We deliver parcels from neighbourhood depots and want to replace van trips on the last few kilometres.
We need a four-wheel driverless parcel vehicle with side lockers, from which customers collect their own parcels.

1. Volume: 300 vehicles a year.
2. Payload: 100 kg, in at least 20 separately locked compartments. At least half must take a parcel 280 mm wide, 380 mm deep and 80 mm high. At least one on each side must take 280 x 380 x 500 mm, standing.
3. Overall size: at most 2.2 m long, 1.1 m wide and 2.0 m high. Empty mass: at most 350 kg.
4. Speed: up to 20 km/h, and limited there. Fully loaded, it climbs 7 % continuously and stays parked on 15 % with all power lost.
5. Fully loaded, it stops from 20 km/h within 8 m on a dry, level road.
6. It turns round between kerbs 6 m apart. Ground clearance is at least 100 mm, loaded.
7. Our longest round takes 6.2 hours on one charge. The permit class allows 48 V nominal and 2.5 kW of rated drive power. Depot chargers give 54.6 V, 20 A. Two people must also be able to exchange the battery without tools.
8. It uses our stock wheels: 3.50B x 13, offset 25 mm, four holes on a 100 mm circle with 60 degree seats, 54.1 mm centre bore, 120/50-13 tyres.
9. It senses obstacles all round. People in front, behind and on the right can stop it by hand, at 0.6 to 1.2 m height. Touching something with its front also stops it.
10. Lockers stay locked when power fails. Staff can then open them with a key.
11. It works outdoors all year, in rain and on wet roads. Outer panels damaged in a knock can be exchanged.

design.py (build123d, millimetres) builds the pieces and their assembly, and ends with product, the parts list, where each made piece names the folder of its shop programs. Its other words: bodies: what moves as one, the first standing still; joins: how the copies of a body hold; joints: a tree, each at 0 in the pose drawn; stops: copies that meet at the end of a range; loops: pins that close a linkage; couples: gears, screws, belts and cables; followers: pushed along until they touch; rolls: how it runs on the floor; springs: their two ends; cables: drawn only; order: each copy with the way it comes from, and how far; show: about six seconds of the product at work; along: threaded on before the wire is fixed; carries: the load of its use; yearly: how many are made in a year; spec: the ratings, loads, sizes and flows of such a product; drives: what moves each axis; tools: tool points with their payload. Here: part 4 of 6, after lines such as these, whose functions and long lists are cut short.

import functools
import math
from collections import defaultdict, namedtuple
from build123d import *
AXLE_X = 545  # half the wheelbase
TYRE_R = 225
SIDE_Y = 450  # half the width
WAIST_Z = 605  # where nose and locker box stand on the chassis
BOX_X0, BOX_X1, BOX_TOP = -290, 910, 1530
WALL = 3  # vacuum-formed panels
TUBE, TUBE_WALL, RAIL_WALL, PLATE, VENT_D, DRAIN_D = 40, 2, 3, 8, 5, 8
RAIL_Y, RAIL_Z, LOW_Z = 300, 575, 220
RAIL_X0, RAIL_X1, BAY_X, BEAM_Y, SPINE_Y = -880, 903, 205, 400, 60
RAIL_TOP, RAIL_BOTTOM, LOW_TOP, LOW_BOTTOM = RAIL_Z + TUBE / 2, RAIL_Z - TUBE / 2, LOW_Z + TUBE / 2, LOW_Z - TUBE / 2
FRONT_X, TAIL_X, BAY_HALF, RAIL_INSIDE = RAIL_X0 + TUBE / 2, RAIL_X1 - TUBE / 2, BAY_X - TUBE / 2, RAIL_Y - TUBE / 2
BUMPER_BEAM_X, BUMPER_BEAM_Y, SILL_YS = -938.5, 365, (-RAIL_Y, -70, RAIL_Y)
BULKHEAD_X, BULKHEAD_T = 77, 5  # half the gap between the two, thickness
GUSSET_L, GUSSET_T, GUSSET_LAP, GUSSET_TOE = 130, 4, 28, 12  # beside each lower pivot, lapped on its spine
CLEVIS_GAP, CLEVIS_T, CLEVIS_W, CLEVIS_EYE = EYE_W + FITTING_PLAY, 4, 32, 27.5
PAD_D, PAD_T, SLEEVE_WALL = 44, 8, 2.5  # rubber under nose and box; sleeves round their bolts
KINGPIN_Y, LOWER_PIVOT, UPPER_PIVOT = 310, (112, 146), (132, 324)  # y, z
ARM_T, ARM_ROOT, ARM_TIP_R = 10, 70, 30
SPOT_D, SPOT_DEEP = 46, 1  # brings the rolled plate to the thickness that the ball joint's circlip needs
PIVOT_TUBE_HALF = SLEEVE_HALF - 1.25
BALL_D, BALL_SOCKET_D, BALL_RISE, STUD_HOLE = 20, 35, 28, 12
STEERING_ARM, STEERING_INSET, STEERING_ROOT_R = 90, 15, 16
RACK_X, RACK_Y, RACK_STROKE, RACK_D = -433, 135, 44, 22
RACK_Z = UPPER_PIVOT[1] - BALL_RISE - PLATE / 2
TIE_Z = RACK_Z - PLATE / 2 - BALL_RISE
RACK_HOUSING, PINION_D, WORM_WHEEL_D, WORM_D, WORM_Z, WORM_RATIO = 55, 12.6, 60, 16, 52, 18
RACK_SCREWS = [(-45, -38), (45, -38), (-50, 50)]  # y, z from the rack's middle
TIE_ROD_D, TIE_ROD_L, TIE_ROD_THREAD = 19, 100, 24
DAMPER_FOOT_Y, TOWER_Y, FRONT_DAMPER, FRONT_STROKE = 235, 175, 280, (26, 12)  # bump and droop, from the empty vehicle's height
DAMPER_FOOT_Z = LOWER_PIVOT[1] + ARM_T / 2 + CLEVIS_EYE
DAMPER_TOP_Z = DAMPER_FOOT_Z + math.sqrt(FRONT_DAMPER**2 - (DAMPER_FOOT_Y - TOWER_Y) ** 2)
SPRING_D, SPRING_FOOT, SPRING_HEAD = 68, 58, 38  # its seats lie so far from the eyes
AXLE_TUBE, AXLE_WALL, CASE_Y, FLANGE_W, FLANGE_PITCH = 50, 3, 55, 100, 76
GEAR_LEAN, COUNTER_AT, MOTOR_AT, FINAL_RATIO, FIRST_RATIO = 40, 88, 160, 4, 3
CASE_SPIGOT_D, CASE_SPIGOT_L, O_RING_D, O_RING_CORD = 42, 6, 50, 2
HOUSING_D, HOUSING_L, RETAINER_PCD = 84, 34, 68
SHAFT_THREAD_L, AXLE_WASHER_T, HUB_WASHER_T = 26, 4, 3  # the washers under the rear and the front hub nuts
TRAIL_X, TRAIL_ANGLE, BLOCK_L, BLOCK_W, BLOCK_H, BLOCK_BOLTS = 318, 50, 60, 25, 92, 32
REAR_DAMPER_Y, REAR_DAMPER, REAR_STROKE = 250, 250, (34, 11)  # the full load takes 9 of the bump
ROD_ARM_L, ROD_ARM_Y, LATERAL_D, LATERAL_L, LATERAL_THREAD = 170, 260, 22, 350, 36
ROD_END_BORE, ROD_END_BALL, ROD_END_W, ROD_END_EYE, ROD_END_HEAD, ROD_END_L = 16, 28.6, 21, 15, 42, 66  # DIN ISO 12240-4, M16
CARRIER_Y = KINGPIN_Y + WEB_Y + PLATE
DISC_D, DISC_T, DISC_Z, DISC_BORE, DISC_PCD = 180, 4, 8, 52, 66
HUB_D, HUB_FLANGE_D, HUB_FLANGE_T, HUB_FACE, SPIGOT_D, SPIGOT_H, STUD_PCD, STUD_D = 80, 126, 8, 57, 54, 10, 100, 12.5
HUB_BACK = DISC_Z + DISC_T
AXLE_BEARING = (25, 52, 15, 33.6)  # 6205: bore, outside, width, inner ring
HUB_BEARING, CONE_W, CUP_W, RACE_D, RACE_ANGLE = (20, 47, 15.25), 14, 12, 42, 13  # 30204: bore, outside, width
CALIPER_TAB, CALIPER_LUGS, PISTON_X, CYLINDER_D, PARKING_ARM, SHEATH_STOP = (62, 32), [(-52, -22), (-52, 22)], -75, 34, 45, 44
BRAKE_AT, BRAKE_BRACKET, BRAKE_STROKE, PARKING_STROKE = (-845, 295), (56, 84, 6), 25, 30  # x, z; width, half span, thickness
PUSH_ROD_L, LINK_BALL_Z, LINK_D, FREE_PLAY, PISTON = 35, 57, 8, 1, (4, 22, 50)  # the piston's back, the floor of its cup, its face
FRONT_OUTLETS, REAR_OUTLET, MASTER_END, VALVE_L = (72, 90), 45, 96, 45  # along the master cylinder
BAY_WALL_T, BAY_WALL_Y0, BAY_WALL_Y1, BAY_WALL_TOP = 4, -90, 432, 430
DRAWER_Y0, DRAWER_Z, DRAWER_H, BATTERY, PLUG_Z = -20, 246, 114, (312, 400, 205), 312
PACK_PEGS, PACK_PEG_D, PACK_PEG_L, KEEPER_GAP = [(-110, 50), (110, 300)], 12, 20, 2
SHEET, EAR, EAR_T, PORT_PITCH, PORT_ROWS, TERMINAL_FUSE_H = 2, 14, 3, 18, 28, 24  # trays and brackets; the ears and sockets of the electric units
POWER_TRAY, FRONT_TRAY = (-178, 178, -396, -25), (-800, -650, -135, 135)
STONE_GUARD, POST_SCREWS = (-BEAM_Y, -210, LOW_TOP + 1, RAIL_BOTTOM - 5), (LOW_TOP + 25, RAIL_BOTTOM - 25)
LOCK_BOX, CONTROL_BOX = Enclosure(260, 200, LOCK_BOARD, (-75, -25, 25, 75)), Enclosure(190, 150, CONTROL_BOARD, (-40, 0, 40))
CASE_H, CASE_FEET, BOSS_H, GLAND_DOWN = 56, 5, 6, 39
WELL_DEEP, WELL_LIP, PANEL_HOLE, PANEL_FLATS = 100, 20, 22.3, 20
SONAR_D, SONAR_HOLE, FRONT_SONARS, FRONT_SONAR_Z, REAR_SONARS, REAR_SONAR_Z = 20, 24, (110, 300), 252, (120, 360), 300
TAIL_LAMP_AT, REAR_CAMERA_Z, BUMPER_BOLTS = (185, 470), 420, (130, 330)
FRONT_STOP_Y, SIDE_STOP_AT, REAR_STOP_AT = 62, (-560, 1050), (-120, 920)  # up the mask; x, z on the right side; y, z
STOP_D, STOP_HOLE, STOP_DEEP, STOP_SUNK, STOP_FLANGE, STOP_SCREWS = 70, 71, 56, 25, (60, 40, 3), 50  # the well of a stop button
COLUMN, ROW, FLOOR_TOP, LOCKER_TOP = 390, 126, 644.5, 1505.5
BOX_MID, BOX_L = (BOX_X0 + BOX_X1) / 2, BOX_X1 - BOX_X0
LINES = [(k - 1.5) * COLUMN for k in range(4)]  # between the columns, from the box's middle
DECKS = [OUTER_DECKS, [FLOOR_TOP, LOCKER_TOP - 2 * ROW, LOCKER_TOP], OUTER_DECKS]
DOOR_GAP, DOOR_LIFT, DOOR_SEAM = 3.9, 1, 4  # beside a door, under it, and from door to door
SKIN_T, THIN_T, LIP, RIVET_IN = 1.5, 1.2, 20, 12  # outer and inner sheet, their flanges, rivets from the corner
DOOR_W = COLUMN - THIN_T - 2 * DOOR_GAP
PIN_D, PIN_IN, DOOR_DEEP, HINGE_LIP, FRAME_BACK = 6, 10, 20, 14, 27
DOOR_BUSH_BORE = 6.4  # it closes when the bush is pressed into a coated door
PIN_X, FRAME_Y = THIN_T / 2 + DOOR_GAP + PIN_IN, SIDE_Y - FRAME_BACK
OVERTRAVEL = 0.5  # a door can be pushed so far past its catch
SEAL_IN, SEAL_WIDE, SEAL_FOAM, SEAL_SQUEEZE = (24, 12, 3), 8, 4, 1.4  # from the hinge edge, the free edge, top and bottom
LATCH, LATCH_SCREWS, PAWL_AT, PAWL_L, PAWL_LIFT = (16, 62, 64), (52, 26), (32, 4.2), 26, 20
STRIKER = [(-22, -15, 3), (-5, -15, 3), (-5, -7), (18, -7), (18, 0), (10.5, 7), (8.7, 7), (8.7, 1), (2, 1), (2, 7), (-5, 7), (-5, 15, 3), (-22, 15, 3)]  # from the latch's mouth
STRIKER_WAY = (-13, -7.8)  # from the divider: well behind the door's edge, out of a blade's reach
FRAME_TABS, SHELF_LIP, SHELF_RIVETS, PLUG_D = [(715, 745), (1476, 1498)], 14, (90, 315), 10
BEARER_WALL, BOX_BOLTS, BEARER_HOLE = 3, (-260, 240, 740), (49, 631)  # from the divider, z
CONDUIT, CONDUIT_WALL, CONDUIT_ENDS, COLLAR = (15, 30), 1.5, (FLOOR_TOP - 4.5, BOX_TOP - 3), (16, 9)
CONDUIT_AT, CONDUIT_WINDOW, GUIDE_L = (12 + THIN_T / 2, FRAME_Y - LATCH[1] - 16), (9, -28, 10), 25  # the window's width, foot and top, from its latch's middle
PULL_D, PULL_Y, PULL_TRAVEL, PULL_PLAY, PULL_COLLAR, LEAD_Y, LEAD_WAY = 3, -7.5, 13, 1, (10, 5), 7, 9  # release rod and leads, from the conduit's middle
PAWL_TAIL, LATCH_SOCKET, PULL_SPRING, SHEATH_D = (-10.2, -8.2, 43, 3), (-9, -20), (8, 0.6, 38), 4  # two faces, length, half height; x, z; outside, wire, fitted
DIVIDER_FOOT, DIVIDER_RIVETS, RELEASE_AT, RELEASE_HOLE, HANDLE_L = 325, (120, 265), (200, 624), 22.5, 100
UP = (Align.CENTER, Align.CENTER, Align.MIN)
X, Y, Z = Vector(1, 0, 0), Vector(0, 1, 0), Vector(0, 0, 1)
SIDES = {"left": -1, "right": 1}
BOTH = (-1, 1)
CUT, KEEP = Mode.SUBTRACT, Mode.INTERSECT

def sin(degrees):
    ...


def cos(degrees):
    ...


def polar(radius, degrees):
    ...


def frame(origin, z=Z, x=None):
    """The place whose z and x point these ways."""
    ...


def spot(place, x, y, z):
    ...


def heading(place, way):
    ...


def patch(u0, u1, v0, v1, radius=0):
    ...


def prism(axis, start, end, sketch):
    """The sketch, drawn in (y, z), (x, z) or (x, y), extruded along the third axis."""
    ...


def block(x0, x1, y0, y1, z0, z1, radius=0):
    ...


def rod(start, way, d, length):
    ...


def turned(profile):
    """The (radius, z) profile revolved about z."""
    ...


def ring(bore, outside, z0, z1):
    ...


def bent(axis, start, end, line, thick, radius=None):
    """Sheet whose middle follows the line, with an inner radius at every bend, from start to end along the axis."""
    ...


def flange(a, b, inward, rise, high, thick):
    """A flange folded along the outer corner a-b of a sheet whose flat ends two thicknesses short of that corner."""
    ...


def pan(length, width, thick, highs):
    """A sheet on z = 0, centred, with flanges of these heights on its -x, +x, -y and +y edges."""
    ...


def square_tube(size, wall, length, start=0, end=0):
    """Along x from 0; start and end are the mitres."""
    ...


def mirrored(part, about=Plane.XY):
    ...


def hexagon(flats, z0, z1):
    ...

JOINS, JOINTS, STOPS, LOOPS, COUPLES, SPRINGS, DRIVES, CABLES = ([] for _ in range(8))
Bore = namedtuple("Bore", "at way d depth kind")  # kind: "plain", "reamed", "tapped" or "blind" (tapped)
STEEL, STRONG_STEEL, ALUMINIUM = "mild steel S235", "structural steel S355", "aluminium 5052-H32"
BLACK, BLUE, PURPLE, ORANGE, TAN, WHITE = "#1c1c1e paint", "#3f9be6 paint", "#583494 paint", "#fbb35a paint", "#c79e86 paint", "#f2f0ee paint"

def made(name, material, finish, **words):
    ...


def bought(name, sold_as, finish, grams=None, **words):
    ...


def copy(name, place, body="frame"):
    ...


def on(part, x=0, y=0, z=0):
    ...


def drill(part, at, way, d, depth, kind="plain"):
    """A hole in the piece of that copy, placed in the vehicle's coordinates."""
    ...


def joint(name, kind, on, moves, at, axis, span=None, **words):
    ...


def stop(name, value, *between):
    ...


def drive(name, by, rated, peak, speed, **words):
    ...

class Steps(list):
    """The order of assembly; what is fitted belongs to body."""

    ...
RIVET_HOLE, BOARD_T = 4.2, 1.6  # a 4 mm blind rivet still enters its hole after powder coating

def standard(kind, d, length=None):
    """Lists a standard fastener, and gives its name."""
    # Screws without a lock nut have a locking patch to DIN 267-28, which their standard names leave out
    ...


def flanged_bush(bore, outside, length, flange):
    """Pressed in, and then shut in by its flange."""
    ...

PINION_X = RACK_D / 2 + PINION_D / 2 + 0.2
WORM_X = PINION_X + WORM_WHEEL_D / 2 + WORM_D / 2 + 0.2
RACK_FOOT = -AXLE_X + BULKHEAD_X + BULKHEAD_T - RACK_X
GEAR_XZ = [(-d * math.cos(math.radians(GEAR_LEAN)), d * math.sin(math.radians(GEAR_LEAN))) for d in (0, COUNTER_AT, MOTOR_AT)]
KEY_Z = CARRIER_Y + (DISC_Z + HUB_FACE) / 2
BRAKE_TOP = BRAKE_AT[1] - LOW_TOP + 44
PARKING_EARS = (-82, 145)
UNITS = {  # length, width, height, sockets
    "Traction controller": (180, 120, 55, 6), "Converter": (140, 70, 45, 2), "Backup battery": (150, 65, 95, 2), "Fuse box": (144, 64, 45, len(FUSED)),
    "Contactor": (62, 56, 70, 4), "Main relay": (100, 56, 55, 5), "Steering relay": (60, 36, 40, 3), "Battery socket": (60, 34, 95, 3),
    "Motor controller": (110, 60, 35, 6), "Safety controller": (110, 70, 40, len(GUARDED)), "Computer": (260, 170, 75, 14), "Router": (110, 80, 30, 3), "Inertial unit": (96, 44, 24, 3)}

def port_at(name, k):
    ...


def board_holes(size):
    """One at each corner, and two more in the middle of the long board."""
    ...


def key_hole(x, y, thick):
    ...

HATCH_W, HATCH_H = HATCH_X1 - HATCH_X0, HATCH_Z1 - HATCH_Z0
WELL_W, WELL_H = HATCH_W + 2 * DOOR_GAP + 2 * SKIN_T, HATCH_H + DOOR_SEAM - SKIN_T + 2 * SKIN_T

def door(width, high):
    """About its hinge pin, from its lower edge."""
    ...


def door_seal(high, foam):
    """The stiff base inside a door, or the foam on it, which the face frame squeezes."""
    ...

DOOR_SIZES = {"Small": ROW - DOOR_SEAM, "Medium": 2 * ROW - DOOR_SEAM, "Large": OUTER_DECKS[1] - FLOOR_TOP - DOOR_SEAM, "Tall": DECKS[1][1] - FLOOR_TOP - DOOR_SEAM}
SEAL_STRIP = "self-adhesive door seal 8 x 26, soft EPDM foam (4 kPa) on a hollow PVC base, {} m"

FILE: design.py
@made("Large door", ALUMINIUM, TAN)
def make_large_door():
    return door(DOOR_W, DOOR_SIZES["Large"])


@made("Tall door", ALUMINIUM, TAN)
def make_tall_door():
    return door(DOOR_W, DOOR_SIZES["Tall"])


@made("Hatch", ALUMINIUM, PURPLE)
def make_hatch():
    return door(HATCH_W, HATCH_H)


@bought("Small seal base", SEAL_STRIP.format(0.9), "black plastic", 40, material="PVC")
def make_small_seal_base():
    return door_seal(DOOR_SIZES["Small"], foam=False)


@bought("Small seal", SEAL_STRIP.format(0.9), "black rubber", 9, material="foam")
def make_small_seal():
    return door_seal(DOOR_SIZES["Small"], foam=True)


@bought("Medium seal base", SEAL_STRIP.format(1.15), "black plastic", 52, material="PVC")
def make_medium_seal_base():
    return door_seal(DOOR_SIZES["Medium"], foam=False)


@bought("Medium seal", SEAL_STRIP.format(1.15), "black rubber", 12, material="foam")
def make_medium_seal():
    return door_seal(DOOR_SIZES["Medium"], foam=True)


@bought("Large seal base", SEAL_STRIP.format(1.35), "black plastic", 61, material="PVC")
def make_large_seal_base():
    return door_seal(DOOR_SIZES["Large"], foam=False)


@bought("Large seal", SEAL_STRIP.format(1.35), "black rubber", 14, material="foam")
def make_large_seal():
    return door_seal(DOOR_SIZES["Large"], foam=True)


@bought("Tall seal base", SEAL_STRIP.format(1.85), "black plastic", 83, material="PVC")
def make_tall_seal_base():
    return door_seal(DOOR_SIZES["Tall"], foam=False)


@bought("Tall seal", SEAL_STRIP.format(1.85), "black rubber", 18, material="foam")
def make_tall_seal():
    return door_seal(DOOR_SIZES["Tall"], foam=True)


@bought("Door bush", "plastic hinge bush, bore 6.4, outside 8, 4 long, collar 12", "dark grey plastic", 0.2, material="acetal (POM)")
def make_door_bush():
    return flanged_bush(DOOR_BUSH_BORE, 8, 4, 12)


def hinge_pin(length):
    """It hangs from its head."""
    return turned([(0, -length), (PIN_D / 2 - 0.3, -length), (PIN_D / 2, 0.3 - length), (PIN_D / 2, 0), (4.5, 0), (4.5, 2), (0, 2)])


PIN_OUT = 5
LOCKER_PIN, HATCH_PIN = LOCKER_TOP - FLOOR_TOP + SKIN_T + PIN_OUT, WELL_H + PIN_OUT


@made("Locker pin", "stainless steel 304", "stainless steel")
def make_locker_pin():
    return hinge_pin(LOCKER_PIN)


@made("Hatch pin", "stainless steel 304", "stainless steel")
def make_hatch_pin():
    return hinge_pin(HATCH_PIN)


@bought("Roof plug", "EPDM blanking plug for a 10 mm hole in a wall of 1.5", "black rubber", 0.5, material="rubber EPDM")
def make_roof_plug():
    r = PLUG_D / 2
    return turned([(0, -SKIN_T - 2.5), (r - 0.3, -SKIN_T - 2.5), (r + 0.6, -SKIN_T - 0.5), (r + 0.6, -SKIN_T), (r, -SKIN_T), (r, 0), (r + 1.5, 0), (r + 1, 1), (0, 1)])


@bought("Pin clip", "toothed push-on retaining clip for a 6 mm shaft, spring steel", "zinc steel", 0.2, material="spring steel")
def make_pin_clip():
    return turned([(PIN_D / 2, 0.9), (5, 0), (6, 0), (6, 0.3), (5, 0.3), (PIN_D / 2, 1.2)])


@bought("Pin collar", "slit clamp collar 6 x 16 x 9 with its screw, stainless steel", "stainless steel", 11)
def make_pin_collar():
    # Its clamping screw is not drawn
    with BuildPart() as collar:
        add(ring(PIN_D, COLLAR[0], -COLLAR[1], 0))
        add(block(0, COLLAR[0], -0.5, 0.5, -COLLAR[1], 0), mode=CUT)
    return collar.part


# Its spring, ejector, switch and the gasket that closes the striker's way are not drawn
LOCKER_LATCH = "electric locker latch, {} hand: rotary solenoid actuator 12 V 1.5 A, opens under 60 N, with return spring, ejector, door switch, socket, release lever and gasket"


def latch_case():
    thick, deep, high = LATCH
    with BuildPart(mode=Mode.PRIVATE) as case:
        add(prism("x", -thick, 0, patch(0, deep, -high / 2, high / 2, 3)))
        add(block(*STRIKER_WAY, 0, STRIKER[3][0] + OVERTRAVEL, -9, 19), mode=CUT)
        add(block(STRIKER_WAY[1], -3.4, 1.5, PAWL_AT[0] + 8, -4, 19), mode=CUT)
        add(block(PAWL_TAIL[0] - 0.4, STRIKER_WAY[1], PAWL_AT[0] - 7, deep, -11, 10), mode=CUT)  # the release lever's way
        add(rod((-14.05, *PAWL_AT), X, 5.1, 12.1), mode=CUT)
        add(Pos(LATCH_SOCKET[0], deep, LATCH_SOCKET[1]) * block(-2.5, 2.5, -7, 0, -5, 5), mode=CUT)  # keyed socket
    return case.part


def latch_pawl():
    x0, x1, length, half = PAWL_TAIL
    with BuildPart(mode=Mode.PRIVATE) as pawl:
        add(prism("x", -6.5, -3.5, patch(-PAWL_L - 4, 5, -4, 4, 3)))
        add(rod((-14, 0, 0), X, 5, 12))
        add(rod((-3.5, -PAWL_L, 0), -X, 5, 9.3))  # drops behind the striker's barb
        add(prism("x", x0, x1, patch(-4, length, -half, half, 2)))  # release lever: pushed down, it lifts the pawl
    return pawl.part


@bought("Latch case", LOCKER_LATCH.format("right"), "zinc steel", 110)
def make_latch_case():
    return latch_case()


@bought("Latch pawl", LOCKER_LATCH.format("right"), "steel", 13)
def make_latch_pawl():
    return latch_pawl()


@bought("Left latch case", LOCKER_LATCH.format("left"), "zinc steel", 110)
def make_left_latch_case():
    return mirrored(latch_case())


@bought("Left latch pawl", LOCKER_LATCH.format("left"), "steel", 13)
def make_left_latch_pawl():
    return mirrored(latch_pawl())


def conduit_hole(x, y, z0, z1):
    return block(x - CONDUIT[0] / 2 - 0.2, x + CONDUIT[0] / 2 + 0.2, y - CONDUIT[1] / 2 - 0.2, y + CONDUIT[1] / 2 + 0.2, z0, z1, 1)


BOX_INSIDE = BOX_TOP - SKIN_T


@made("Box floor", ALUMINIUM, TAN)
def make_box_floor():
    with BuildPart() as tray:
        add(pan(BOX_L - 2 * SKIN_T, 2 * SIDE_Y, SKIN_T, [FLOOR_TOP - WAIST_Z] * 4))
        for s in BOTH:
            for k in range(len(DECKS)):
                add(conduit_hole(s * from_hinge(k, COLUMN - CONDUIT_AT[0]), s * CONDUIT_AT[1], 0, SKIN_T), mode=CUT)
    return tray.part


@made("Box roof", ALUMINIUM, TAN)
def make_box_roof():
    return pan(BOX_L - 2 * SKIN_T, 2 * SIDE_Y, SKIN_T, [BOX_TOP - LOCKER_TOP] * 4)


def box_end():
    half, post = SIDE_Y - 2 * SKIN_T, BOX_L / 2 - LINES[-1] - 1
    with BuildPart(mode=Mode.PRIVATE) as end:
        add(block(-half, half, WAIST_Z, BOX_TOP, 0, SKIN_T))
        for s in BOTH:
            add(flange((s * SIDE_Y, FLOOR_TOP + 1, 0), (s * SIDE_Y, LOCKER_TOP - 1, 0), -s * X, Z, post, SKIN_T))
    return end.part


@made("Front wall", ALUMINIUM, TAN)
def make_front_wall():
    return box_end()


@made("Rear wall", ALUMINIUM, TAN)
def make_rear_wall():
    with BuildPart() as wall:
        add(box_end())
        for s in BOTH:
            add(key_hole(s * RELEASE_AT[0], RELEASE_AT[1], SKIN_T), mode=CUT)
    return wall.part


@made("Bearer", "aluminium 6063-T6", "aluminium")
def make_bearer():
    return square_tube(TUBE, BEARER_WALL, BOX_L - 12)


@made("Box spine", ALUMINIUM, "aluminium")
def make_box_spine():
    low, top = FLOOR_TOP + THIN_T / 2, BOX_INSIDE - THIN_T / 2
    return bent("x", LINES[0] - 5, LINES[-1] + 5, [(LIP, low), (0, low), (0, top), (-LIP, top)], THIN_T)


def divider(way):
    """Its flanges point along way."""
    back, front, low, top = -way.X * THIN_T / 2, 2 * THIN_T - FRAME_Y, FLOOR_TOP + 2 * THIN_T, BOX_INSIDE - 2 * THIN_T
    with BuildPart(mode=Mode.PRIVATE) as wall:
        add(block(-THIN_T / 2, THIN_T / 2, front, -THIN_T / 2, low, top))
        for z, inward in ((FLOOR_TOP, Z), (BOX_INSIDE, -Z)):
            add(flange((back, -DIVIDER_FOOT, z), (back, -LIP - 5, z), inward, way, LIP, THIN_T))
        for z0, z1 in FRAME_TABS:
            add(flange((back, -FRAME_Y, z0), (back, -FRAME_Y, z1), Y, way, LIP, THIN_T))
    return wall.part


@made("Divider", ALUMINIUM, "aluminium")
def make_divider():
    return divider(X)


@made("End divider", ALUMINIUM, "aluminium")
def make_end_divider():
    return divider(-X)


@made("Rear divider", ALUMINIUM, "aluminium")
def make_rear_divider():
    with BuildPart() as wall:
        add(divider(-X))
        add(rod((-THIN_T, *REAR_STOP_AT), X, STOP_HOLE + 2, 2 * THIN_T), mode=CUT)  # for the back of the stop's well
    return wall.part


SHELF_TONGUE = (PIN_X - 11.5, PIN_X + 11.5)


def from_hinge(column, u):
    """The x that lies u from a column's hinge line. The first column is hinged on its far side, so that no door swings against the nose."""
    return LINES[column] + u if column else LINES[1] - u


def shelf_pan():
    """From the hinge side's line, under z = 0; its tongue passes through the face frame and holds the hinge pin."""
    x0, x1, back, bend = THIN_T / 2, COLUMN - THIN_T / 2, -3, 2 * THIN_T
    with BuildPart(mode=Mode.PRIVATE) as board:
        add(block(x0 + bend, x1 - bend, bend - FRAME_Y, back - bend, -THIN_T, 0))
        add(block(*SHELF_TONGUE, 2 - SIDE_Y, 10 - FRAME_Y, -THIN_T, 0, 3))
        for x, inward in ((x0, X), (x1, -X)):
            add(flange((x, 5 - FRAME_Y, 0), (x, back - bend, 0), inward, -Z, LIP, THIN_T))
        add(flange((x0 + bend, back, 0), (x1 - bend, back, 0), -Y, -Z, LIP, THIN_T))
        add(flange((SHELF_TONGUE[1] + 3, -FRAME_Y, 0), (x1 - bend, -FRAME_Y, 0), Y, -Z, SHELF_LIP, THIN_T))
        add(conduit_hole(COLUMN - CONDUIT_AT[0], -CONDUIT_AT[1], -THIN_T, 0), mode=CUT)
    return board.part


@made("Shelf", ALUMINIUM, "aluminium")
def make_shelf():
    return shelf_pan()


@made("End shelf", ALUMINIUM, "aluminium")
def make_end_shelf():
    return mirrored(shelf_pan(), Plane.YZ.offset(COLUMN / 2))


@made("Face frame", ALUMINIUM, "#d9dbde paint")
def make_face_frame():
    half = LINES[-1] + 12
    with BuildPart() as wall:
        with BuildSketch(Plane.XZ.offset(FRAME_Y)):
            add(patch(-half, half, FLOOR_TOP, LOCKER_TOP - 2 * SKIN_T))
            for k, decks in enumerate(DECKS):
                x = functools.partial(from_hinge, k)
                for low, top in zip(decks, decks[1:]):
                    u, edge, middle = PIN_X - PIN_IN, SEAL_IN[2] + SEAL_WIDE + 2, (low + top - DOOR_SEAM) / 2 + DOOR_LIFT
                    add(patch(x(u + SEAL_IN[0] + SEAL_WIDE + 2), x(u + DOOR_W - SEAL_IN[1] - SEAL_WIDE - 2), low + DOOR_LIFT + edge, top + DOOR_LIFT - DOOR_SEAM - edge, 4), mode=CUT)
                    add(patch(*[x(u + DOOR_W + DOOR_GAP + side) for side in STRIKER_WAY], middle - 9, middle + 9), mode=CUT)  # the striker's way
                for deck in decks[1:-1]:
                    add(patch(x(SHELF_TONGUE[0] - 0.3), x(SHELF_TONGUE[1] + 0.3), deck - THIN_T - 0.3, deck + 0.3), mode=CUT)
        extrude(amount=SKIN_T)
        add(flange((LINES[0] + 2, -FRAME_Y, LOCKER_TOP), (LINES[-1] - 2, -FRAME_Y, LOCKER_TOP), -Z, -Y, FRAME_BACK - 2, SKIN_T))
    return wall.part


def latch_heights(decks):
    return [(low + top - DOOR_SEAM) / 2 + DOOR_LIFT for low, top in zip(decks, decks[1:])]


def conduit_windows(decks):
    wide, foot, top = CONDUIT_WINDOW
    with BuildSketch(mode=Mode.PRIVATE) as windows:
        for z in latch_heights(decks):
            add(patch(-wide / 2, wide / 2, z + foot, z + top, 3))
    return windows.sketch


def conduit(decks):
    """It hides a column's leads and release rod. A window behind each latch takes its release lever and its plug."""
    (wide, deep), (foot, top) = CONDUIT, CONDUIT_ENDS
    with BuildPart(mode=Mode.PRIVATE) as tube:
        with BuildSketch(Plane.XY.offset(foot)):
            RectangleRounded(wide, deep, CONDUIT_WALL)
            Rectangle(wide - 2 * CONDUIT_WALL, deep - 2 * CONDUIT_WALL, mode=CUT)
        extrude(amount=top - foot)
        add(prism("y", -deep / 2, CONDUIT_WALL - deep / 2, conduit_windows(decks)), mode=CUT)
    return tube.part


@made("Outer conduit", "aluminium 6063-T6", "aluminium")
def make_outer_conduit():
    return conduit(DECKS[0])


@made("Middle conduit", "aluminium 6063-T6", "aluminium")
def make_middle_conduit():
    return conduit(DECKS[1])


GUIDE, SHEATH_SEAT = [side - 2 * CONDUIT_WALL - 0.2 for side in CONDUIT], 5
PULL_FOOT = CONDUIT_ENDS[0] + SHEATH_SEAT + PULL_TRAVEL + 1
GUIDE_HOLES = [Bore(Vector(0, y, 0), Z, d, deep, "plain") for y, d, deep in ((LEAD_Y, LEAD_WAY, GUIDE_L), (PULL_Y, PULL_D + 0.2, GUIDE_L), (PULL_Y, SHEATH_D + 0.2, SHEATH_SEAT))]


@made("Conduit bush", "PVC", "dark grey plastic")
def make_conduit_bush():
    """One in each end of a conduit guides the release rod; the cable's sheath bears in the lower one."""
    with BuildPart() as bush:
        Box(*GUIDE, GUIDE_L, align=UP)
        for hole in GUIDE_HOLES:
            add(Pos(hole.at) * turned([(0, 0), (hole.d / 2, 0), (hole.d / 2, hole.depth + 0.2), (0, hole.depth + 0.2 + 0.3 * hole.d)]), mode=CUT)
    return bush.part


@bought("Release rod", "stainless end rod 3 x 867 of a Bowden cable (wire 1.2, lined sheath 4), swaged on", "stainless steel", 48)
def make_release_rod():
    foot, top, r = PULL_FOOT, CONDUIT_ENDS[1] - 1, PULL_D / 2
    return turned([(0, foot), (r - 0.4, foot), (r, foot + 0.4), (r, top - 0.4), (r - 0.4, top), (0, top)])


@bought("Release collar", "crimp-on stop collar 3 x 10 x 5, aluminium", "aluminium", 1)
def make_release_collar():
    return ring(PULL_D, PULL_COLLAR[0], 0, PULL_COLLAR[1])


@bought("Release stop", "nylon distance bush 3.2 x 6 x 25", "white plastic", 0.6)
def make_release_stop():
    return ring(PULL_D + 0.2, 6, 0, PULL_SPRING[2] - PULL_TRAVEL)


@bought("Release spring", "stainless compression spring, wire 0.6, outside 8, 15 active coils, free length 65", "stainless steel", 0.9, material="stainless spring steel 301")
def make_release_spring():
    outside, wire, fitted = PULL_SPRING
    return ring(outside - 2 * wire, outside, 0, fitted)


def corners_of(box, inset_x, inset_y):
    return [(i * (box.length / 2 - inset_x), k * (box.width / 2 - inset_y)) for i in BOTH for k in BOTH]


LID_SCREWS, CASE_EARS = (9, 9), (18, -9)  # from the enclosure's corners


def enclosure(box):
    """It hangs under z = 0, open side down."""
    x, y, top, rim = box.length / 2, box.width / 2, -CASE_FEET, -CASE_FEET - CASE_H
    with BuildPart(mode=Mode.PRIVATE) as case:
        add(block(-x, x, -y, y, rim, top, 8))
        add(block(WALL - x, x - WALL, WALL - y, y - WALL, rim, top - WALL, 5), mode=CUT)
        for u, v in corners_of(box, *LID_SCREWS):
            add(rod((u, v, rim), Z, 14, CASE_H))
        for u, v in board_holes(box.board):
            add(rod((u, v, top), -Z, 8, WALL + BOSS_H))
        for u, v in corners_of(box, *CASE_EARS):
            add(block(u - 9, u + 9, v - 12 * math.copysign(1, v), v + 8 * math.copysign(1, v), top - WALL, 0, 3))
        for u in box.glands:
            for s in BOTH:
                gland = frame((u, s * y, -GLAND_DOWN), s * Y)
                add(gland * hexagon(24, -WALL - 4, 5))
                add(gland * turned([(0, 5), (10, 5), (10, 20, 3), (0, 20)]))
                add(gland * rod((0, 0, 20), -Z, 13, 30), mode=CUT)
    return case.part


def enclosure_lid(box):
    return block(-box.length / 2, box.length / 2, -box.width / 2, box.width / 2, -WALL, 0, 8)


@bought("Lock box", "die-cast enclosure 260 x 200 x 56, IP67, with lugs, vent membrane and eight M20 cable glands with multi-hole seals", "dark grey paint", 1050, material="aluminium A380")
def make_lock_box():
    return enclosure(LOCK_BOX)


@bought("Lock box lid", "lid with gasket for a die-cast enclosure 260 x 200, IP67", "dark grey paint", 420, material="aluminium A380")
def make_lock_box_lid():
    return enclosure_lid(LOCK_BOX)


@bought("Control box", "die-cast enclosure 190 x 150 x 56, IP67, with lugs, vent membrane and six M20 cable glands with two-hole seals", "dark grey paint", 680, material="aluminium A380")
def make_control_box():
    return enclosure(CONTROL_BOX)


@bought("Control box lid", "lid with gasket for a die-cast enclosure 190 x 150, IP67", "dark grey paint", 230, material="aluminium A380")
def make_control_box_lid():
    return enclosure_lid(CONTROL_BOX)


# ================================================================ assembly: frame
ORDER = Steps()


def along(start, way, up=Z):
    return Plane(start, x_dir=way, z_dir=up).location


def outboard(s, x, y, z):
    """A place on that side whose y points outward."""
    return Pos(x, s * y, z) * Rot(0, 0, 90 - 90 * s)


def fit_tube(steps, name, start, way, comes, weld=(), up=Z, size=TUBE, vent=1.5, through=False):
    """Its vent lies underneath, so many sizes from its start."""
    part = steps.fit(name, along(start, way, up), comes, 2 * size, weld=weld)
    if vent:
        drill(part, Vector(start) + way * (vent * size) - up * (size / 2), up, VENT_D, size if through else 4)
    return part


def fit_plug(steps, tube, end, out, name="Tube plug"):
    steps.fit(name, frame(end, out), out, 20, press=tube)


def fit_sleeves(steps, name, screw, seats, way, tube, size=TUBE):
    for seat in seats:
        drill(tube, Vector(seat) - way * 0.5, way, screw + 1.25 + 2 * SLEEVE_WALL, size + 1)
        steps.fit(name, frame(seat, way), -way, 55, weld=tube)


def plate_screws(seats, way, grip, part, tube, welded, after=None):
    """Screws into rivet nuts, which are set in the tube once its frame is welded and coated."""
    nut = welded.rivet_nuts(5, [Vector(seat) + way * grip for seat in seats], way, tube)
    ORDER.screws("Button screw", 5, next(length for length in (12, 16, 20) if length >= grip + 9), seats, way, grip, [part], nut, after=after)


def clevis_bolt(steps, clevis, place, body=None, end=1):
    way = heading(place, (-end, 0, 0))
    steps.screws("Cap screw", 10, 65, [spot(place, end * (CLEVIS_GAP / 2 + CLEVIS_T), 0, CLEVIS_EYE)], way, CLEVIS_GAP + 2 * CLEVIS_T, [clevis], body=body)


# The frame is MIG-welded in a jig. After coating, wax is sprayed into every tube through its vent or drain, and the open ends are plugged.
weldment = ORDER.aside("frame")
RAILS = {s: fit_tube(weldment, "Rail", (RAIL_X0, s * RAIL_Y, RAIL_Z), X, s * Y) for s in BOTH if s < 0}
CROSS = {x: fit_tube(weldment, "Cross member", (x, -RAIL_INSIDE, RAIL_Z), Y, Y, RAILS[-1]) for x in (FRONT_X, -BAY_X, BAY_X, AXLE_X, TAIL_X)}
RAILS[1] = fit_tube(weldment, "Rail", (RAIL_X0, RAIL_Y, RAIL_Z), X, Y, CROSS.values())
POSTS = {(x, s): fit_tube(weldment, "Post", (x, s * RAIL_Y, LOW_TOP), Z, -Z, RAILS[s], X, vent=0) for x in (-BAY_X, BAY_X, TAIL_X) for s in BOTH}
BEAMS = {x: fit_tube(weldment, "Tail beam" if x == TAIL_X else "Bay beam", (x, -BEAM_Y, LOW_Z), Y, -Z, [POSTS[x, s] for s in BOTH]) for x in (-BAY_X, BAY_X, TAIL_X)}
for x, s in POSTS:  # the posts drain through the beams
    drill(BEAMS[x], (x, s * RAIL_Y, LOW_BOTTOM), Z, DRAIN_D, TUBE)
fit_tube(weldment, "Keeper", (-BAY_HALF, RAIL_Y, DRAWER_Z + SHEET + BATTERY[2] + KEEPER_GAP + TUBE / 2), X, Y, [POSTS[s * BAY_X, 1] for s in BOTH])
SILLS = {y: fit_tube(weldment, "Sill", (-BAY_HALF, y, LOW_Z), X, -Z, [BEAMS[-BAY_X], BEAMS[BAY_X]]) for y in SILL_YS}
BAY_WALLS = {s: weldment.fit("Bay wall", frame((s * BAY_HALF - BAY_WALL_T * (s > 0), 0, 0), X, Y), -s * X, weld=[POSTS[s * BAY_X, 1], SILLS[SILL_YS[1]], SILLS[RAIL_Y]]) for s in BOTH}
BULKHEADS, STRUTS = {}, {}
spines = [fit_tube(weldment, "Rear spine", (-BAY_X - TUBE / 2, s * SPINE_Y, LOW_Z), -X, -X, BEAMS[-BAY_X]) for s in BOTH]
BULKHEADS[1] = weldment.fit("Bulkhead", frame((-AXLE_X + BULKHEAD_X, 0, 0), X, Y), -X, weld=[*spines, *RAILS.values()])
for s in BOTH:
    for y, z in ((SPINE_Y, LOW_Z), (TOWER_Y, DAMPER_TOP_Z + CLEVIS_EYE + TUBE / 2)):
        STRUTS[s * y] = fit_tube(weldment, "Strut", (-AXLE_X - BULKHEAD_X, s * y, z), X, -X, BULKHEADS[1], vent=0.6)
MOUNTS = {}  # clevis and its place
for s in BOTH:
    place = frame((-AXLE_X, s * TOWER_Y, DAMPER_TOP_Z + CLEVIS_EYE), -Z)
    MOUNTS["front", s] = weldment.fit("Clevis", place, -Z, weld=STRUTS[s * TOWER_Y]), place
    place = frame((AXLE_X, s * REAR_DAMPER_Y, RAIL_BOTTOM), -Z)
    MOUNTS["rear", s] = weldment.fit("Clevis", place, -Z, weld=CROSS[AXLE_X]), place
BULKHEADS[-1] = weldment.fit("Bulkhead", frame((-AXLE_X - BULKHEAD_X - BULKHEAD_T, 0, 0), X, Y), -X, weld=[*STRUTS.values(), *RAILS.values()])
SPINES = {s: fit_tube(weldment, "Front spine", (-AXLE_X - BULKHEAD_X - BULKHEAD_T, s * SPINE_Y, LOW_Z), -X, -X, BULKHEADS[-1]) for s in BOTH}
for s, rear_spine in zip(BOTH, spines):
    for end, spine in zip(BOTH, (SPINES[s], rear_spine)):
        at = (-AXLE_X + end * (BULKHEAD_X + BULKHEAD_T), s * (SPINE_Y + (TUBE + GUSSET_T) / 2), 0)
        weldment.fit("Gusset", frame(at, -end * Y, end * X), s * Y, weld=[spine, BULKHEADS[end]])
BUMPER_BEAM = fit_tube(weldment, "Bumper beam", (BUMPER_BEAM_X, -BUMPER_BEAM_Y, LOW_Z), Y, -X, SPINES.values())
BRAKE_MOUNT = weldment.fit("Brake bracket", Pos(BRAKE_AT[0], 0, LOW_TOP), Z, weld=SPINES.values())
weldment.fit("Brake tie", Pos(BRAKE_AT[0], 0, LOW_TOP + BRAKE_TOP - BRAKE_BRACKET[2]), Z, weld=BRAKE_MOUNT)
place = frame((BAY_X + TUBE / 2, 0, LOW_Z), X, Y)
MOUNTS["pivot"] = weldment.fit("Clevis", place, X, weld=BEAMS[BAY_X]), place
LATERAL_X = (AXLE_X + AXLE_TUBE / 2 + TAIL_X - TUBE / 2) / 2
arm = fit_tube(weldment, "Rod arm", (TAIL_X - TUBE / 2, ROD_ARM_Y, LOW_Z), -X, -X, BEAMS[TAIL_X])
place = frame((LATERAL_X, ROD_ARM_Y - TUBE / 2, LOW_Z), -Y)
MOUNTS["lateral"] = weldment.fit("Clevis", place, -Y, weld=arm), place
BUMPER_SEATS = [(BUMPER_BEAM_X + TUBE / 2, s * y, LOW_Z) for s in BOTH for y in BUMPER_BOLTS]
BOX_SEATS = {s: [(x, s * RAIL_Y, RAIL_BOTTOM) for x in BOX_BOLTS] for s in BOTH}
fit_sleeves(weldment, "Bumper sleeve", 8, BUMPER_SEATS, -X, BUMPER_BEAM)
for s in BOTH:
    fit_sleeves(weldment, "Box sleeve", 10, BOX_SEATS[s], Z, RAILS[s])
fit_plug(weldment, arm, (TAIL_X - TUBE / 2 - ROD_ARM_L, ROD_ARM_Y, LOW_Z), -X)
for s in BOTH:
    fit_plug(weldment, RAILS[s], (RAIL_X0, s * RAIL_Y, RAIL_Z), -X, "Rail plug")
    fit_plug(weldment, BUMPER_BEAM, (BUMPER_BEAM_X, s * BUMPER_BEAM_Y, LOW_Z), s * Y)
    for x, beam in BEAMS.items():
        fit_plug(weldment, beam, (x, s * BEAM_Y, LOW_Z), s * Y)
ORDER.bring(weldment, Z)


# ================================================================ assembly: suspension, steering, drive and brakes
TYRES, CALIPERS, LEVERS = {}, {}, {}


def fit_hub(steps, name, place, *inside):
    """A hub with its studs and disc, built aside."""
    out = heading(place, (0, 0, 1))
    part = steps.fit(name, place)
    for turn in range(45, 360, 90):
        steps.fit("Wheel stud", place * Pos(*polar(STUD_PCD / 2, turn), HUB_FACE), -out, 36, press=part)  # its knurl is drawn at the hole's size
    disc = steps.fit("Brake disc", place * Pos(0, 0, DISC_Z), -out)
    steps.screws("Button screw", 6, 16, [spot(place, *polar(DISC_PCD / 2, turn), DISC_Z) for turn in range(0, 360, 90)], out, DISC_T, [disc], part, blind=True)
    return part


def fit_bearing(steps, name, place, way, inner_body, outer_body, shaft=None, housing=None):
    inner, outer = copy(f"{name} inner ring", place, inner_body), copy(f"{name} outer ring", place, outer_body)
    steps.put([inner, outer], way, 120)
    JOINS.extend([a, b, "press"] for a, b in ((inner, shaft), (outer, housing)) if b)


def fit_hub_nut(steps, place, body, washer="Hub washer", thick=HUB_WASHER_T):
    out = heading(place, (0, 0, 1))
    steps.fit(washer, place, out, 30, body)
    steps.fit(standard("Lock nut", 16), place * Pos(0, 0, thick), out, 30, body)


def fit_caliper(steps, name, place, carrier, body, *lever):
    part = copy(name, place, body)
    steps.put([part, *lever], -X, 40)
    steps.screws("Cap screw", 8, 16, [spot(place, *at, -2 * PLATE) for at in CALIPER_LUGS], heading(place, (0, 0, 1)), PLATE, [part], carrier, body=body)
    return part


def fit_damper(steps, end, side, foot, top, length, stroke, on, path):
    """A coil-over between the body `on` and the frame."""
    name, kind, up = f"{side} {end} damper", end.capitalize(), (top - foot).normalized()
    place, span = frame(foot, up, X), [-stroke[0], stroke[1]]
    body, plunger = copy(f"{kind} damper body", place, name), copy(f"{kind} damper rod", place, f"{name} rod")
    spring = copy(f"{kind} spring", place * Pos(0, 0, SPRING_FOOT), name)
    steps.put([body, plunger, spring, copy(f"{kind} damper ball", place, on), copy(f"{kind} damper ball", place * Pos(0, 0, length))], path=[list(move) for move in path])
    joint(f"{name} eye", "ball", on, name, foot, up)
    joint(f"{side} {end} spring", "slide", name, f"{name} rod", top, up, span)
    for value in span:
        stop(f"{side} {end} spring", value, body, plunger)
    LOOPS.append({"between": ["frame", f"{name} rod"], "type": "ball", "at": list(top), "axis": list(X)})
    SPRINGS.append({"copy": spring, "from": [name, list(foot + up * SPRING_FOOT)], "to": [f"{name} rod", list(top - up * SPRING_HEAD)]})


def build_wishbone(side, s, level, pivot, stud_way):
    body, place = f"{side} {level} arm", outboard(s, -AXLE_X, *pivot)
    steps = ORDER.aside(body, body)
    tube = steps.fit("Pivot tube", frame(place.position, X))
    arm = steps.fit(f"{level.capitalize()} wishbone", place * Rot(0, 90 - 90 * stud_way.Z, 0), s * Y, weld=tube)
    foot = None
    if level == "lower":
        at = Pos(-AXLE_X, s * DAMPER_FOOT_Y, pivot[1] + ARM_T / 2)
        foot = steps.fit("Clevis", at, Z, weld=arm), at
    for end in BOTH:
        steps.fit("Pivot bush", frame(place.position + X * (end * PIVOT_TUBE_HALF), end * X), end * X, 25, press=tube)
    steps.fit("Pivot sleeve", frame(place.position, X), X, 2 * BULKHEAD_X + 5, "frame")
    ball = frame((-AXLE_X, s * KINGPIN_Y, pivot[1]), stud_way)
    socket = copy("Ball joint socket", ball, body)
    steps.put([socket, copy("Ball joint stud", ball, f"{side} knuckle")], -stud_way, 70)
    JOINS.append([socket, arm, "press"])
    steps.fit("Circlip", ball * Pos(0, 0, ARM_T / 2 - SPOT_DEEP), stud_way, 60)
    joint(body, "hinge", "frame", body, place.position, X)  # its travel ends in the damper
    return steps, foot


def pivot_bolt(s, pivot):
    outer = BULKHEAD_X + BULKHEAD_T
    ORDER.screws("Cap screw", 10, 180, [(-AXLE_X + outer, s * pivot[0], pivot[1])], -X, 2 * outer, BULKHEADS.values())


def stud_nut(at, way, body, *then):
    ORDER.fit(standard("Lock nut", 12), frame(Vector(at) + way * (BALL_RISE + PLATE), way), body=body, words={"path": [list(way * 18), *then]})


for side, s in SIDES.items():
    knuckle_body, wheel_body, out = f"{side} knuckle", f"{side} front wheel", s * Y
    place = frame((-AXLE_X, s * CARRIER_Y, TYRE_R), out)
    upper, _ = build_wishbone(side, s, "upper", UPPER_PIVOT, -Z)
    ORDER.bring(upper, out, 120)
    pivot_bolt(s, UPPER_PIVOT)
    foot, top = Vector(-AXLE_X, s * DAMPER_FOOT_Y, DAMPER_FOOT_Z), Vector(-AXLE_X, s * TOWER_Y, DAMPER_TOP_Z)
    fit_damper(ORDER, "front", side, foot, top, FRONT_DAMPER, FRONT_STROKE, f"{side} lower arm", [(foot - top).normalized() * 360])
    clevis_bolt(ORDER, *MOUNTS["front", s])

    corner = ORDER.aside(knuckle_body, knuckle_body)
    carrier = corner.fit(f"{side.capitalize()} knuckle", Pos(-AXLE_X, s * KINGPIN_Y, TYRE_R))
    corner.fit("Stub axle", place, out, 40)
    fit_hub_nut(corner, place * Pos(0, 0, -PLATE) * Rot(180, 0, 0), knuckle_body)
    steps = corner.aside(f"{side} front hub", wheel_body)
    housing = fit_hub(steps, "Front hub", place)
    fit_bearing(steps, "Hub bearing", place * Pos(0, 0, HUB_BACK), -out, knuckle_body, wheel_body, housing=housing)
    steps.fit("Bearing spacer", place * Pos(0, 0, HUB_BACK + CONE_W), out, 60, knuckle_body)
    fit_bearing(steps, "Hub bearing", place * Pos(0, 0, HUB_FACE) * Rot(180, 0, 0), out, knuckle_body, wheel_body, housing=housing)
    corner.bring(steps, out, 90)
    fit_hub_nut(corner, place * Pos(0, 0, HUB_FACE), knuckle_body)
    CALIPERS["front", s] = fit_caliper(corner, "Front caliper", place, carrier, knuckle_body)
    ORDER.bring(corner, None, path=[[0, 0, -28], list(out * 150)])
    balls = [Vector(-AXLE_X, s * KINGPIN_Y, z) for _, z in (LOWER_PIVOT, UPPER_PIVOT)]
    stud_nut(balls[1], -Z, knuckle_body, [200, 0, 0])
    lower, mount = build_wishbone(side, s, "lower", LOWER_PIVOT, Z)
    ORDER.bring(lower, -Z, 100)
    pivot_bolt(s, LOWER_PIVOT)
    stud_nut(balls[0], Z, knuckle_body, [200, 0, 0])
    clevis_bolt(ORDER, *mount, f"{side} lower arm")
    joint(f"{side} kingpin", "ball", f"{side} lower arm", knuckle_body, balls[0], Z)
    LOOPS.append({"between": [f"{side} upper arm", knuckle_body], "type": "ball", "at": list(balls[1]), "axis": list(Z)})
    joint(wheel_body, "hinge", knuckle_body, wheel_body, place.position, -Y)

# Steering: motor, worm, pinion, rack, tie rods.
place = Pos(RACK_X, 0, RACK_Z)
worm = place * frame((WORM_X, 0, WORM_Z), Y)
gear = [copy("Steering housing", place), copy("Steering rack", place, "rack"), copy("Steering pinion", place * Pos(PINION_X, 0, 0), "steering pinion"),
        copy("Steering stator", worm), copy("Steering rotor", worm, "steering rotor"), *[copy("Steering bellows", place * frame((0, s * RACK_HOUSING, 0), s * Y)) for s in BOTH]]
ORDER.put(gear, X, 60)
ORDER.screws("Cap screw", 8, 25, [spot(place, RACK_FOOT + PLATE, *at) for at in RACK_SCREWS], -X, PLATE + BULKHEAD_T, [gear[0], BULKHEADS[1]])
joint("steering", "slide", "frame", "rack", place.position, Y, [-RACK_STROKE, RACK_STROKE])
joint("steering pinion", "hinge", "frame", "steering pinion", spot(place, PINION_X, 0, 0), Z)
joint("steering rotor", "hinge", "frame", "steering rotor", worm.position, Y)
COUPLES += [{"follows": "steering pinion", "drive": "steering", "ratio": -math.degrees(2 / PINION_D), "between": [gear[2], gear[1]], "unit": True},
            {"follows": "steering rotor", "drive": "steering pinion", "ratio": WORM_RATIO, "between": [gear[4], gear[2]], "unit": True}]

drive("steering", gear[3:5], 1300, 2000, 110)  # 0.8 N m at the motor; its controller limits the peak to 32 A
for side, s in SIDES.items():
    body = f"{side} tie rod"
    inner, outer = Vector(RACK_X, s * RACK_Y, TIE_Z), Vector(-AXLE_X + STEERING_ARM, s * (KINGPIN_Y - STEERING_INSET), TIE_Z)
    way, middle = (outer - inner).normalized(), (inner + outer) / 2
    steps = ORDER.aside(body, body)
    steps.fit("Tie rod", frame(middle, way))
    for at, away, holder in ((inner, -way, "rack"), (outer, way, f"{side} knuckle")):
        end = steps.aside(f"{body} end on {holder}")
        end.put([copy("Tie rod end", along(at, -away), body), copy("Tie rod stud", Pos(at), holder)])
        end.fit(standard("Thin nut", 12), frame(middle + away * (TIE_ROD_L / 2), away), -away, 30)
        steps.bring(end, away, 25)
    ORDER.bring(steps, -Z, 60)
    stud_nut(inner, Z, "rack")
    stud_nut(outer, Z, f"{side} knuckle")
    joint(body, "ball", "rack", body, inner, way)
    LOOPS.append({"between": [f"{side} knuckle", body], "type": "ball", "at": list(outer), "axis": list(Z)})


def fit_ball_spacers(steps, at, pin, holder):
    for s in BOTH:
        steps.fit("Ball spacer", frame(at, s * pin), s * pin, 15, holder)


def fit_rod_end(steps, at, way, pin, nut_at, body, holder):
    """A rod end whose shank points along way, with its jam nut and the spacers of its ball."""
    place, end = frame(at, way, pin), steps.aside(f"rod end of {body} on {holder}", body)
    end.put([copy("Rod end body", place, body), copy("Rod end ball", place, holder)])
    end.fit(standard("Thin nut", 16), frame(nut_at, -way), way, 45)
    fit_ball_spacers(end, at, pin, holder)
    steps.bring(end, -way, 45)


# The rear axle is built aside round its transaxle. Each half is welded first; then its flange is faced, and flange and housing are bored in line.
axle, centre = ORDER.aside("rear axle", "rear axle"), Vector(AXLE_X, 0, TYRE_R)
shafts = [frame(centre + Vector(x, 0, z), Y) for x, z in GEAR_XZ]
TRANSAXLE_PARTS = [copy("Gear case", Pos(centre), "rear axle"), copy("Traction stator", shafts[2], "rear axle"), copy("Traction rotor", shafts[2], "traction rotor"),
                   copy("Traction brake", shafts[2], "rear axle"), copy("Countershaft", shafts[1], "countershaft"), copy("Differential", shafts[0], "differential"),
                   *[copy("Half shaft", frame(centre, s * Y), f"{side} rear wheel") for side, s in SIDES.items()]]
case, stator, rotor, motor_brake, counter, differential, *half_shafts = TRANSAXLE_PARTS
axle.put(TRANSAXLE_PARTS)
plates, feet = [], {}
for (side, s), shaft in zip(SIDES.items(), half_shafts):
    out, wheel_body = s * Y, f"{side} rear wheel"
    place = frame((AXLE_X, s * CARRIER_Y, TYRE_R), out)
    half = axle.aside(f"{side} axle half")
    root_plate = half.fit("Axle flange", frame(centre + out * CASE_Y, out))
    tube = half.fit("Axle tube", along(centre + out * (CASE_Y + PLATE), out), out, weld=root_plate)
    housing = half.fit("Bearing housing", place * Pos(0, 0, -PLATE), out, weld=tube)
    root = Vector(TRAIL_X, s * (BLOCK_W / 2 + PLATE), LOW_Z)
    arm = fit_tube(half, "Trailing arm", root, Vector(cos(TRAIL_ANGLE), s * sin(TRAIL_ANGLE), 0), -X, tube, s * Z, through=True)
    plates.append(half.fit("Arm plate", frame(root, -out), -out, weld=arm))
    at = Pos(AXLE_X, s * REAR_DAMPER_Y, TYRE_R + AXLE_TUBE / 2)
    feet[s] = half.fit("Clevis", at, Z, weld=tube), at
    if s < 0:
        arm = fit_tube(half, "Rod arm", (AXLE_X + AXLE_TUBE / 2, -ROD_ARM_Y, LOW_Z), X, X, tube)
        at = frame((LATERAL_X, TUBE / 2 - ROD_ARM_Y, LOW_Z), Y)
        feet["lateral"] = half.fit("Clevis", at, Y, weld=arm), at
        fit_plug(half, arm, (AXLE_X + AXLE_TUBE / 2 + ROD_ARM_L, -ROD_ARM_Y, LOW_Z), X)
    axle.fit("Case ring", frame(centre + out * (CASE_Y - O_RING_CORD / 4), out), out, 420)
    axle.bring(half, out, 420)
    axle.screws("Cap screw", 8, 20, [centre + out * (CASE_Y + PLATE) + Vector(i, 0, k) * (FLANGE_PITCH / 2) for i in BOTH for k in BOTH], -out, PLATE, [root_plate], case)
    width = AXLE_BEARING[2]
    axle.fit("Shaft seal", place * Pos(0, 0, -PLATE - width - 2) * Rot(180, 0, 0), out, 120, press=housing)
    fit_bearing(axle, "Axle bearing", place * Pos(0, 0, -PLATE - width), out, wheel_body, "rear axle", shaft)  # the k6 seat is drawn at 25
    carrier = axle.fit("Caliper plate", place * Pos(0, 0, -PLATE), out, 100)
    axle.screws("Button screw", 6, 20, [spot(place, *polar(RETAINER_PCD / 2, turn), 0) for turn in range(45, 360, 90)], -out, PLATE, [carrier], housing, blind=True)
    axle.fit("Hub spacer", place * Pos(0, 0, -PLATE), out, 100, wheel_body)
    axle.fit("Hub key", frame(centre + out * KEY_Z, out), X, 15, wheel_body)
    steps = axle.aside(f"{side} rear hub", wheel_body)
    fit_hub(steps, "Rear hub", place)
    axle.bring(steps, out, 90)
    fit_hub_nut(axle, place * Pos(0, 0, HUB_FACE), wheel_body, "Axle washer", AXLE_WASHER_T)
    LEVERS[side] = copy("Parking lever", frame(spot(place, PISTON_X, 0, 0), out, Z), f"{side} parking lever")
    CALIPERS["rear", s] = fit_caliper(axle, f"{side.capitalize()} rear caliper", place, carrier, "rear axle", LEVERS[side])
    joint(f"{side} parking lever", "hinge", "rear axle", f"{side} parking lever", spot(place, PISTON_X, 0, -30), -Y)  # its cable turns it by 38 degrees
    joint(wheel_body, "hinge", "rear axle", wheel_body, place.position, -Y)
pivot = spot(MOUNTS["pivot"][1], 0, 0, CLEVIS_EYE)
steps = axle.aside("pivot block")
nose_block, seat = steps.fit("Pivot block", frame((TRAIL_X, 0, LOW_Z), Y)), copy("Pivot race", frame(pivot, X, Y), "rear axle")
steps.put([seat, copy("Pivot ball", frame(pivot, X, Y))], Y, 25)
JOINS.append([seat, nose_block, "press"])
steps.fit("Bore circlip", frame(pivot + Y * (ROD_END_EYE / 2), Y), Y, 25)
fit_ball_spacers(steps, pivot, Y, "frame")
axle.bring(steps, -X, 80)
axle.screws("Cap screw", 10, 55, [(TRAIL_X, -BLOCK_W / 2 - PLATE, LOW_Z + k * BLOCK_BOLTS) for k in BOTH], Y, BLOCK_W + 2 * PLATE, [*plates, nose_block])
ORDER.bring(axle, -Z, 320)
clevis_bolt(ORDER, *MOUNTS["pivot"])
joint("rear axle", "ball", "frame", "rear axle", pivot, Z)
for name, body, place in zip(("traction", "countershaft", "traction rotor"), ("differential", "countershaft", "traction rotor"), shafts):
    joint(name, "hinge", "rear axle", body, place.position, -Y)
COUPLES += [{"follows": follower, "drive": driver, "ratio": ratio, "between": pair, "unit": True} for follower, driver, ratio, pair in (
    *[(f"{side} rear wheel", "traction", 1, [shaft, differential]) for side, shaft in zip(SIDES, half_shafts)],
    ("countershaft", "traction", -FINAL_RATIO, [counter, differential]), ("traction rotor", "countershaft", -FIRST_RATIO, [rotor, counter]))]
drive("traction", [stator, rotor], 92, 276, 1416, brake=True)  # 8 N m rated and 24 peak at the motor: 20 km/h; laden, it climbs 8.6 % continuously and its brake holds 21 %

ends = [spot(place, 0, 0, CLEVIS_EYE) for _, place in (MOUNTS["lateral"], feet["lateral"])]
steps, middle = ORDER.aside("lateral rod", "lateral rod"), (ends[0] + ends[1]) / 2
steps.fit("Lateral rod", frame(middle, Y))
for at, way, holder in zip(ends, (-Y, Y), ("frame", "rear axle")):
    fit_rod_end(steps, at, way, X, middle - way * (LATERAL_L / 2), "lateral rod", holder)
ORDER.bring(steps, -Z)
clevis_bolt(ORDER, *MOUNTS["lateral"])
clevis_bolt(ORDER, *feet["lateral"], "rear axle")
joint("lateral rod", "ball", "frame", "lateral rod", ends[0], Y)
LOOPS.append({"between": ["rear axle", "lateral rod"], "type": "ball", "at": list(ends[1]), "axis": list(X)})
for side, s in SIDES.items():
    foot, top = (spot(place, 0, 0, CLEVIS_EYE) for _, place in (feet[s], MOUNTS["rear", s]))
    fit_damper(ORDER, "rear", side, foot, top, REAR_DAMPER, REAR_STROKE, "rear axle", [-s * Y * 60, X * 500])
    clevis_bolt(ORDER, *MOUNTS["rear", s])
    clevis_bolt(ORDER, *feet[s], "rear axle")

# Service brake: an electric cylinder pushes the master cylinder. Parking brake: a puller draws two cables.
span, thick = BRAKE_BRACKET[1:]
place, master = (frame((BRAKE_AT[0], s * span, BRAKE_AT[1]), Y, -X) for s in BOTH)
steps = ORDER.aside("brake actuator", "brake rod")
unit = [copy("Brake actuator", place), copy("Brake push rod", place, "brake rod")]
steps.put(unit)
pusher = steps.aside("push link")
link = [copy(name, place, "brake rod") for name in ("Link socket", "Push link")]
pusher.put(link)
pusher.fit(standard("Thin nut", 8), place * Pos(0, 0, PUSH_ROD_L), -Y, 25)
steps.bring(pusher, Y, 20)
ORDER.bring(steps, -Y, 200)
cylinder = [copy("Master cylinder", master), copy("Master piston", master, "master piston"), copy("Master spring", master * Pos(0, 0, PISTON[2]))]
ORDER.put(cylinder, Y, 30)
for s, part in zip(BOTH, (unit[0], cylinder[0])):
    ORDER.screws("Cap screw", 6, 16, [(BRAKE_AT[0], s * (span - thick), BRAKE_AT[1] + k * 25) for k in BOTH], s * Y, thick, [BRAKE_MOUNT], part)
joint("brake", "slide", "frame", "brake rod", place.position, Y, [0, BRAKE_STROKE])
joint("master piston", "slide", "frame", "master piston", spot(master, 0, 0, PISTON[1]), Y, [0, BRAKE_STROKE - FREE_PLAY])
drive("brake", unit, 2000, 3000, 120)
FOLLOWERS = [{"joint": "master piston", "between": [cylinder[1], link[1]], "toward": -1}]
SPRINGS.append({"copy": cylinder[2], "from": ["master piston", list(spot(master, 0, 0, PISTON[2]))], "to": ["frame", list(spot(master, 0, 0, MASTER_END))]})
PARKING_PLACE = frame((BAY_X + 2, 0, RAIL_BOTTOM - 32), Y, -X)
unit = [copy("Parking puller", PARKING_PLACE), copy("Parking rod", PARKING_PLACE, "parking rod")]
ORDER.put(unit, -Z)
plate_screws([(BAY_X, y, RAIL_BOTTOM - 4) for y in PARKING_EARS], Z, 4, unit[0], CROSS[BAY_X], weldment)
joint("parking brake", "slide", "frame", "parking rod", PARKING_PLACE.position, -Y, [0, PARKING_STROKE])
drive("parking brake", unit, 1500, 2000, 20, brake=True)
COUPLES += [{"follows": f"{side} parking lever", "drive": "parking brake", "ratio": math.degrees(1 / PARKING_ARM), "cable": True} for side in SIDES]


# ================================================================ assembly: electrics of the chassis
def fit_unit(steps, name, place, host, clinch=SHEET):
    up, ear = heading(place, (0, 0, 1)), UNITS[name][0] / 2 + EAR / 2
    part = steps.fit(name, place, up, 120)
    steps.screws("Button screw", 5, 10, [spot(place, s * ear, 0, EAR_T) for s in BOTH], -up, EAR_T, [part], host, clinch=clinch)
    return part


def fit_from_behind(steps, name, place, host, sheet, holes, d=4, lead=(0, 0)):
    """A lamp, camera or screen, held by screws through the panel that it sits on; its lead has a hole there too."""
    out = heading(place, (0, 0, 1))
    part = steps.fit(name, place, out, 40)
    steps.screws("Button screw", d, 8 if d == 3 else 10, [spot(place, x, y, -sheet) for x, y in holes], out, sheet, [host], part)
    if lead:
        drill(host, spot(place, *lead, -sheet), out, 10, sheet)
    return part


def fit_in_panel(steps, name, place, host, sheet, keyed=False):
    out = heading(place, (0, 0, 1))
    if not keyed:
        drill(host, spot(place, 0, 0, -sheet), out, PANEL_HOLE, sheet)
    part = steps.fit(name, place, out, 50)
    steps.fit("Panel nut", frame(spot(place, 0, 0, -sheet), -out), -out, 45)
    return part


def fit_boxed_board(steps, kind, box, place):
    """A circuit board in its sealed box, which is screwed to four clinch nuts. Gives the board's place."""
    up, seat, group = heading(place, Z), place * Pos(0, 0, -CASE_FEET - WALL - BOSS_H) * Rot(0, 180, 0), steps.aside(f"{kind.lower()} box")
    housing, board = group.fit(f"{kind} box", place), group.fit(f"{kind} board", seat, -up)
    group.screws("Button screw", 3, 6, [spot(seat, *at, BOARD_T) for at in board_holes(box.board)], up, BOARD_T, [board], housing, blind=True)
    steps.bring(group, -up)
    steps.screws("Button screw", 4, 12, [spot(place, *at, -CASE_FEET - WALL) for at in corners_of(box, *CASE_EARS)], up, CASE_FEET + WALL, [housing], standard("Clinch nut", 4))
    lid = steps.fit(f"{kind} box lid", place * Pos(0, 0, -CASE_FEET - CASE_H), -up)
    steps.screws("Button screw", 4, 12, [on(lid, *at, -WALL) for at in corners_of(box, *LID_SCREWS)], up, WALL, [lid], housing, blind=True)
    return seat


def fit_stop(steps, place, host, wall):
    """A stop button in its well, screwed on from outside."""
    out, seats = heading(place, Z), [spot(place, s * STOP_SCREWS, 0, 0) for s in BOTH]
    drill(host, spot(place, 0, 0, 0.5), -out, STOP_HOLE, wall + 1.5)
    nut, well = steps.rivet_nuts(5, seats, -out, host), copy("Stop well", place)
    steps.put([well, copy("Stop button", place * Pos(0, 0, -STOP_SUNK))], out, STOP_DEEP + 10)
    steps.screws("Button screw", 5, 12, [seat + out * STOP_FLANGE[2] for seat in seats], -out, STOP_FLANGE[2], [well], nut)
    return well


def fit_flush(steps, name, place, host, wall):
    out = heading(place, (0, 0, 1))
    drill(host, spot(place, 0, 0, 1), -out, SONAR_HOLE, wall + 3)
    return steps.fit(name, place * Pos(0, 0, 1), out, 30, press=steps.fit("Sensor sleeve", place, out, 15, press=host))


UNIT, STOP_WELLS = {}, {}
guard = ORDER.fit("Stone guard", frame((-BAY_HALF, 0, 0), X, Y), -Y, 260)
plate_screws([(SHEET - BAY_HALF, -RAIL_Y, z) for z in POST_SCREWS], -X, SHEET, guard, POSTS[-BAY_X, -1], weldment)
for tray_name, units, path, screws in (
        ("Power tray", [("Backup battery", -84, -360), ("Fuse box", 92, -360), ("Traction controller", 70, -215), ("Contactor", -110, -245), ("Contactor", -110, -182, "second contactor"),
                        ("Converter", -90, -112), ("Main relay", 80, -112), ("Steering relay", -105, -43), ("Battery socket", 0, -42)],
         [[0, 0, 15], [0, -450, 0]], [((s * 165, y), SILLS[y]) for s in BOTH for y in SILL_YS[:2]]),
        ("Front tray", [("Motor controller", sum(FRONT_TRAY[:2]) / 2, y, job) for y, job in ((100, "steering"), (0, "parking"), (-100, "brake"))], [[0, 0, 420]],
         [((x, s * (SPINE_Y - 9)), SPINES[s]) for x in (FRONT_TRAY[0] + 12, FRONT_TRAY[1] - 12) for s in BOTH])):
    steps = ORDER.aside(tray_name.lower())
    tray = steps.fit(tray_name, Pos(0, 0, LOW_TOP))
    for name, x, y, *job in units:
        UNIT[job[0] if job else name] = fit_unit(steps, name, Pos(x, y, LOW_TOP + SHEET), tray)
        if name == "Backup battery":
            terminal = on(UNIT[name], *port_at(name, 0))
            drill(UNIT[name], terminal, -Z, 6, 10, "tapped")
            TERMINAL_FUSE = steps.fit("Terminal fuse", Pos(terminal), Z, 15)
    ORDER.bring(steps, None, path=path)
    for at, tube in screws:
        plate_screws([(*at, LOW_TOP + SHEET)], -Z, SHEET, tray, tube, weldment, after=Z * 200 - Y * 130 * (at[1] == -RAIL_Y))
LIMITER = ORDER.fit("Pressure limiter", frame((BRAKE_AT[0] + 20, BRAKE_BRACKET[1] + REAR_OUTLET, BRAKE_AT[1]), X), words={"path": [[12, 0, 0], [0, 0, 200]]})
belly = ORDER.fit("Belly plate", Pos(0, 0, LOW_BOTTOM - SKIN_T), -Z, 200)
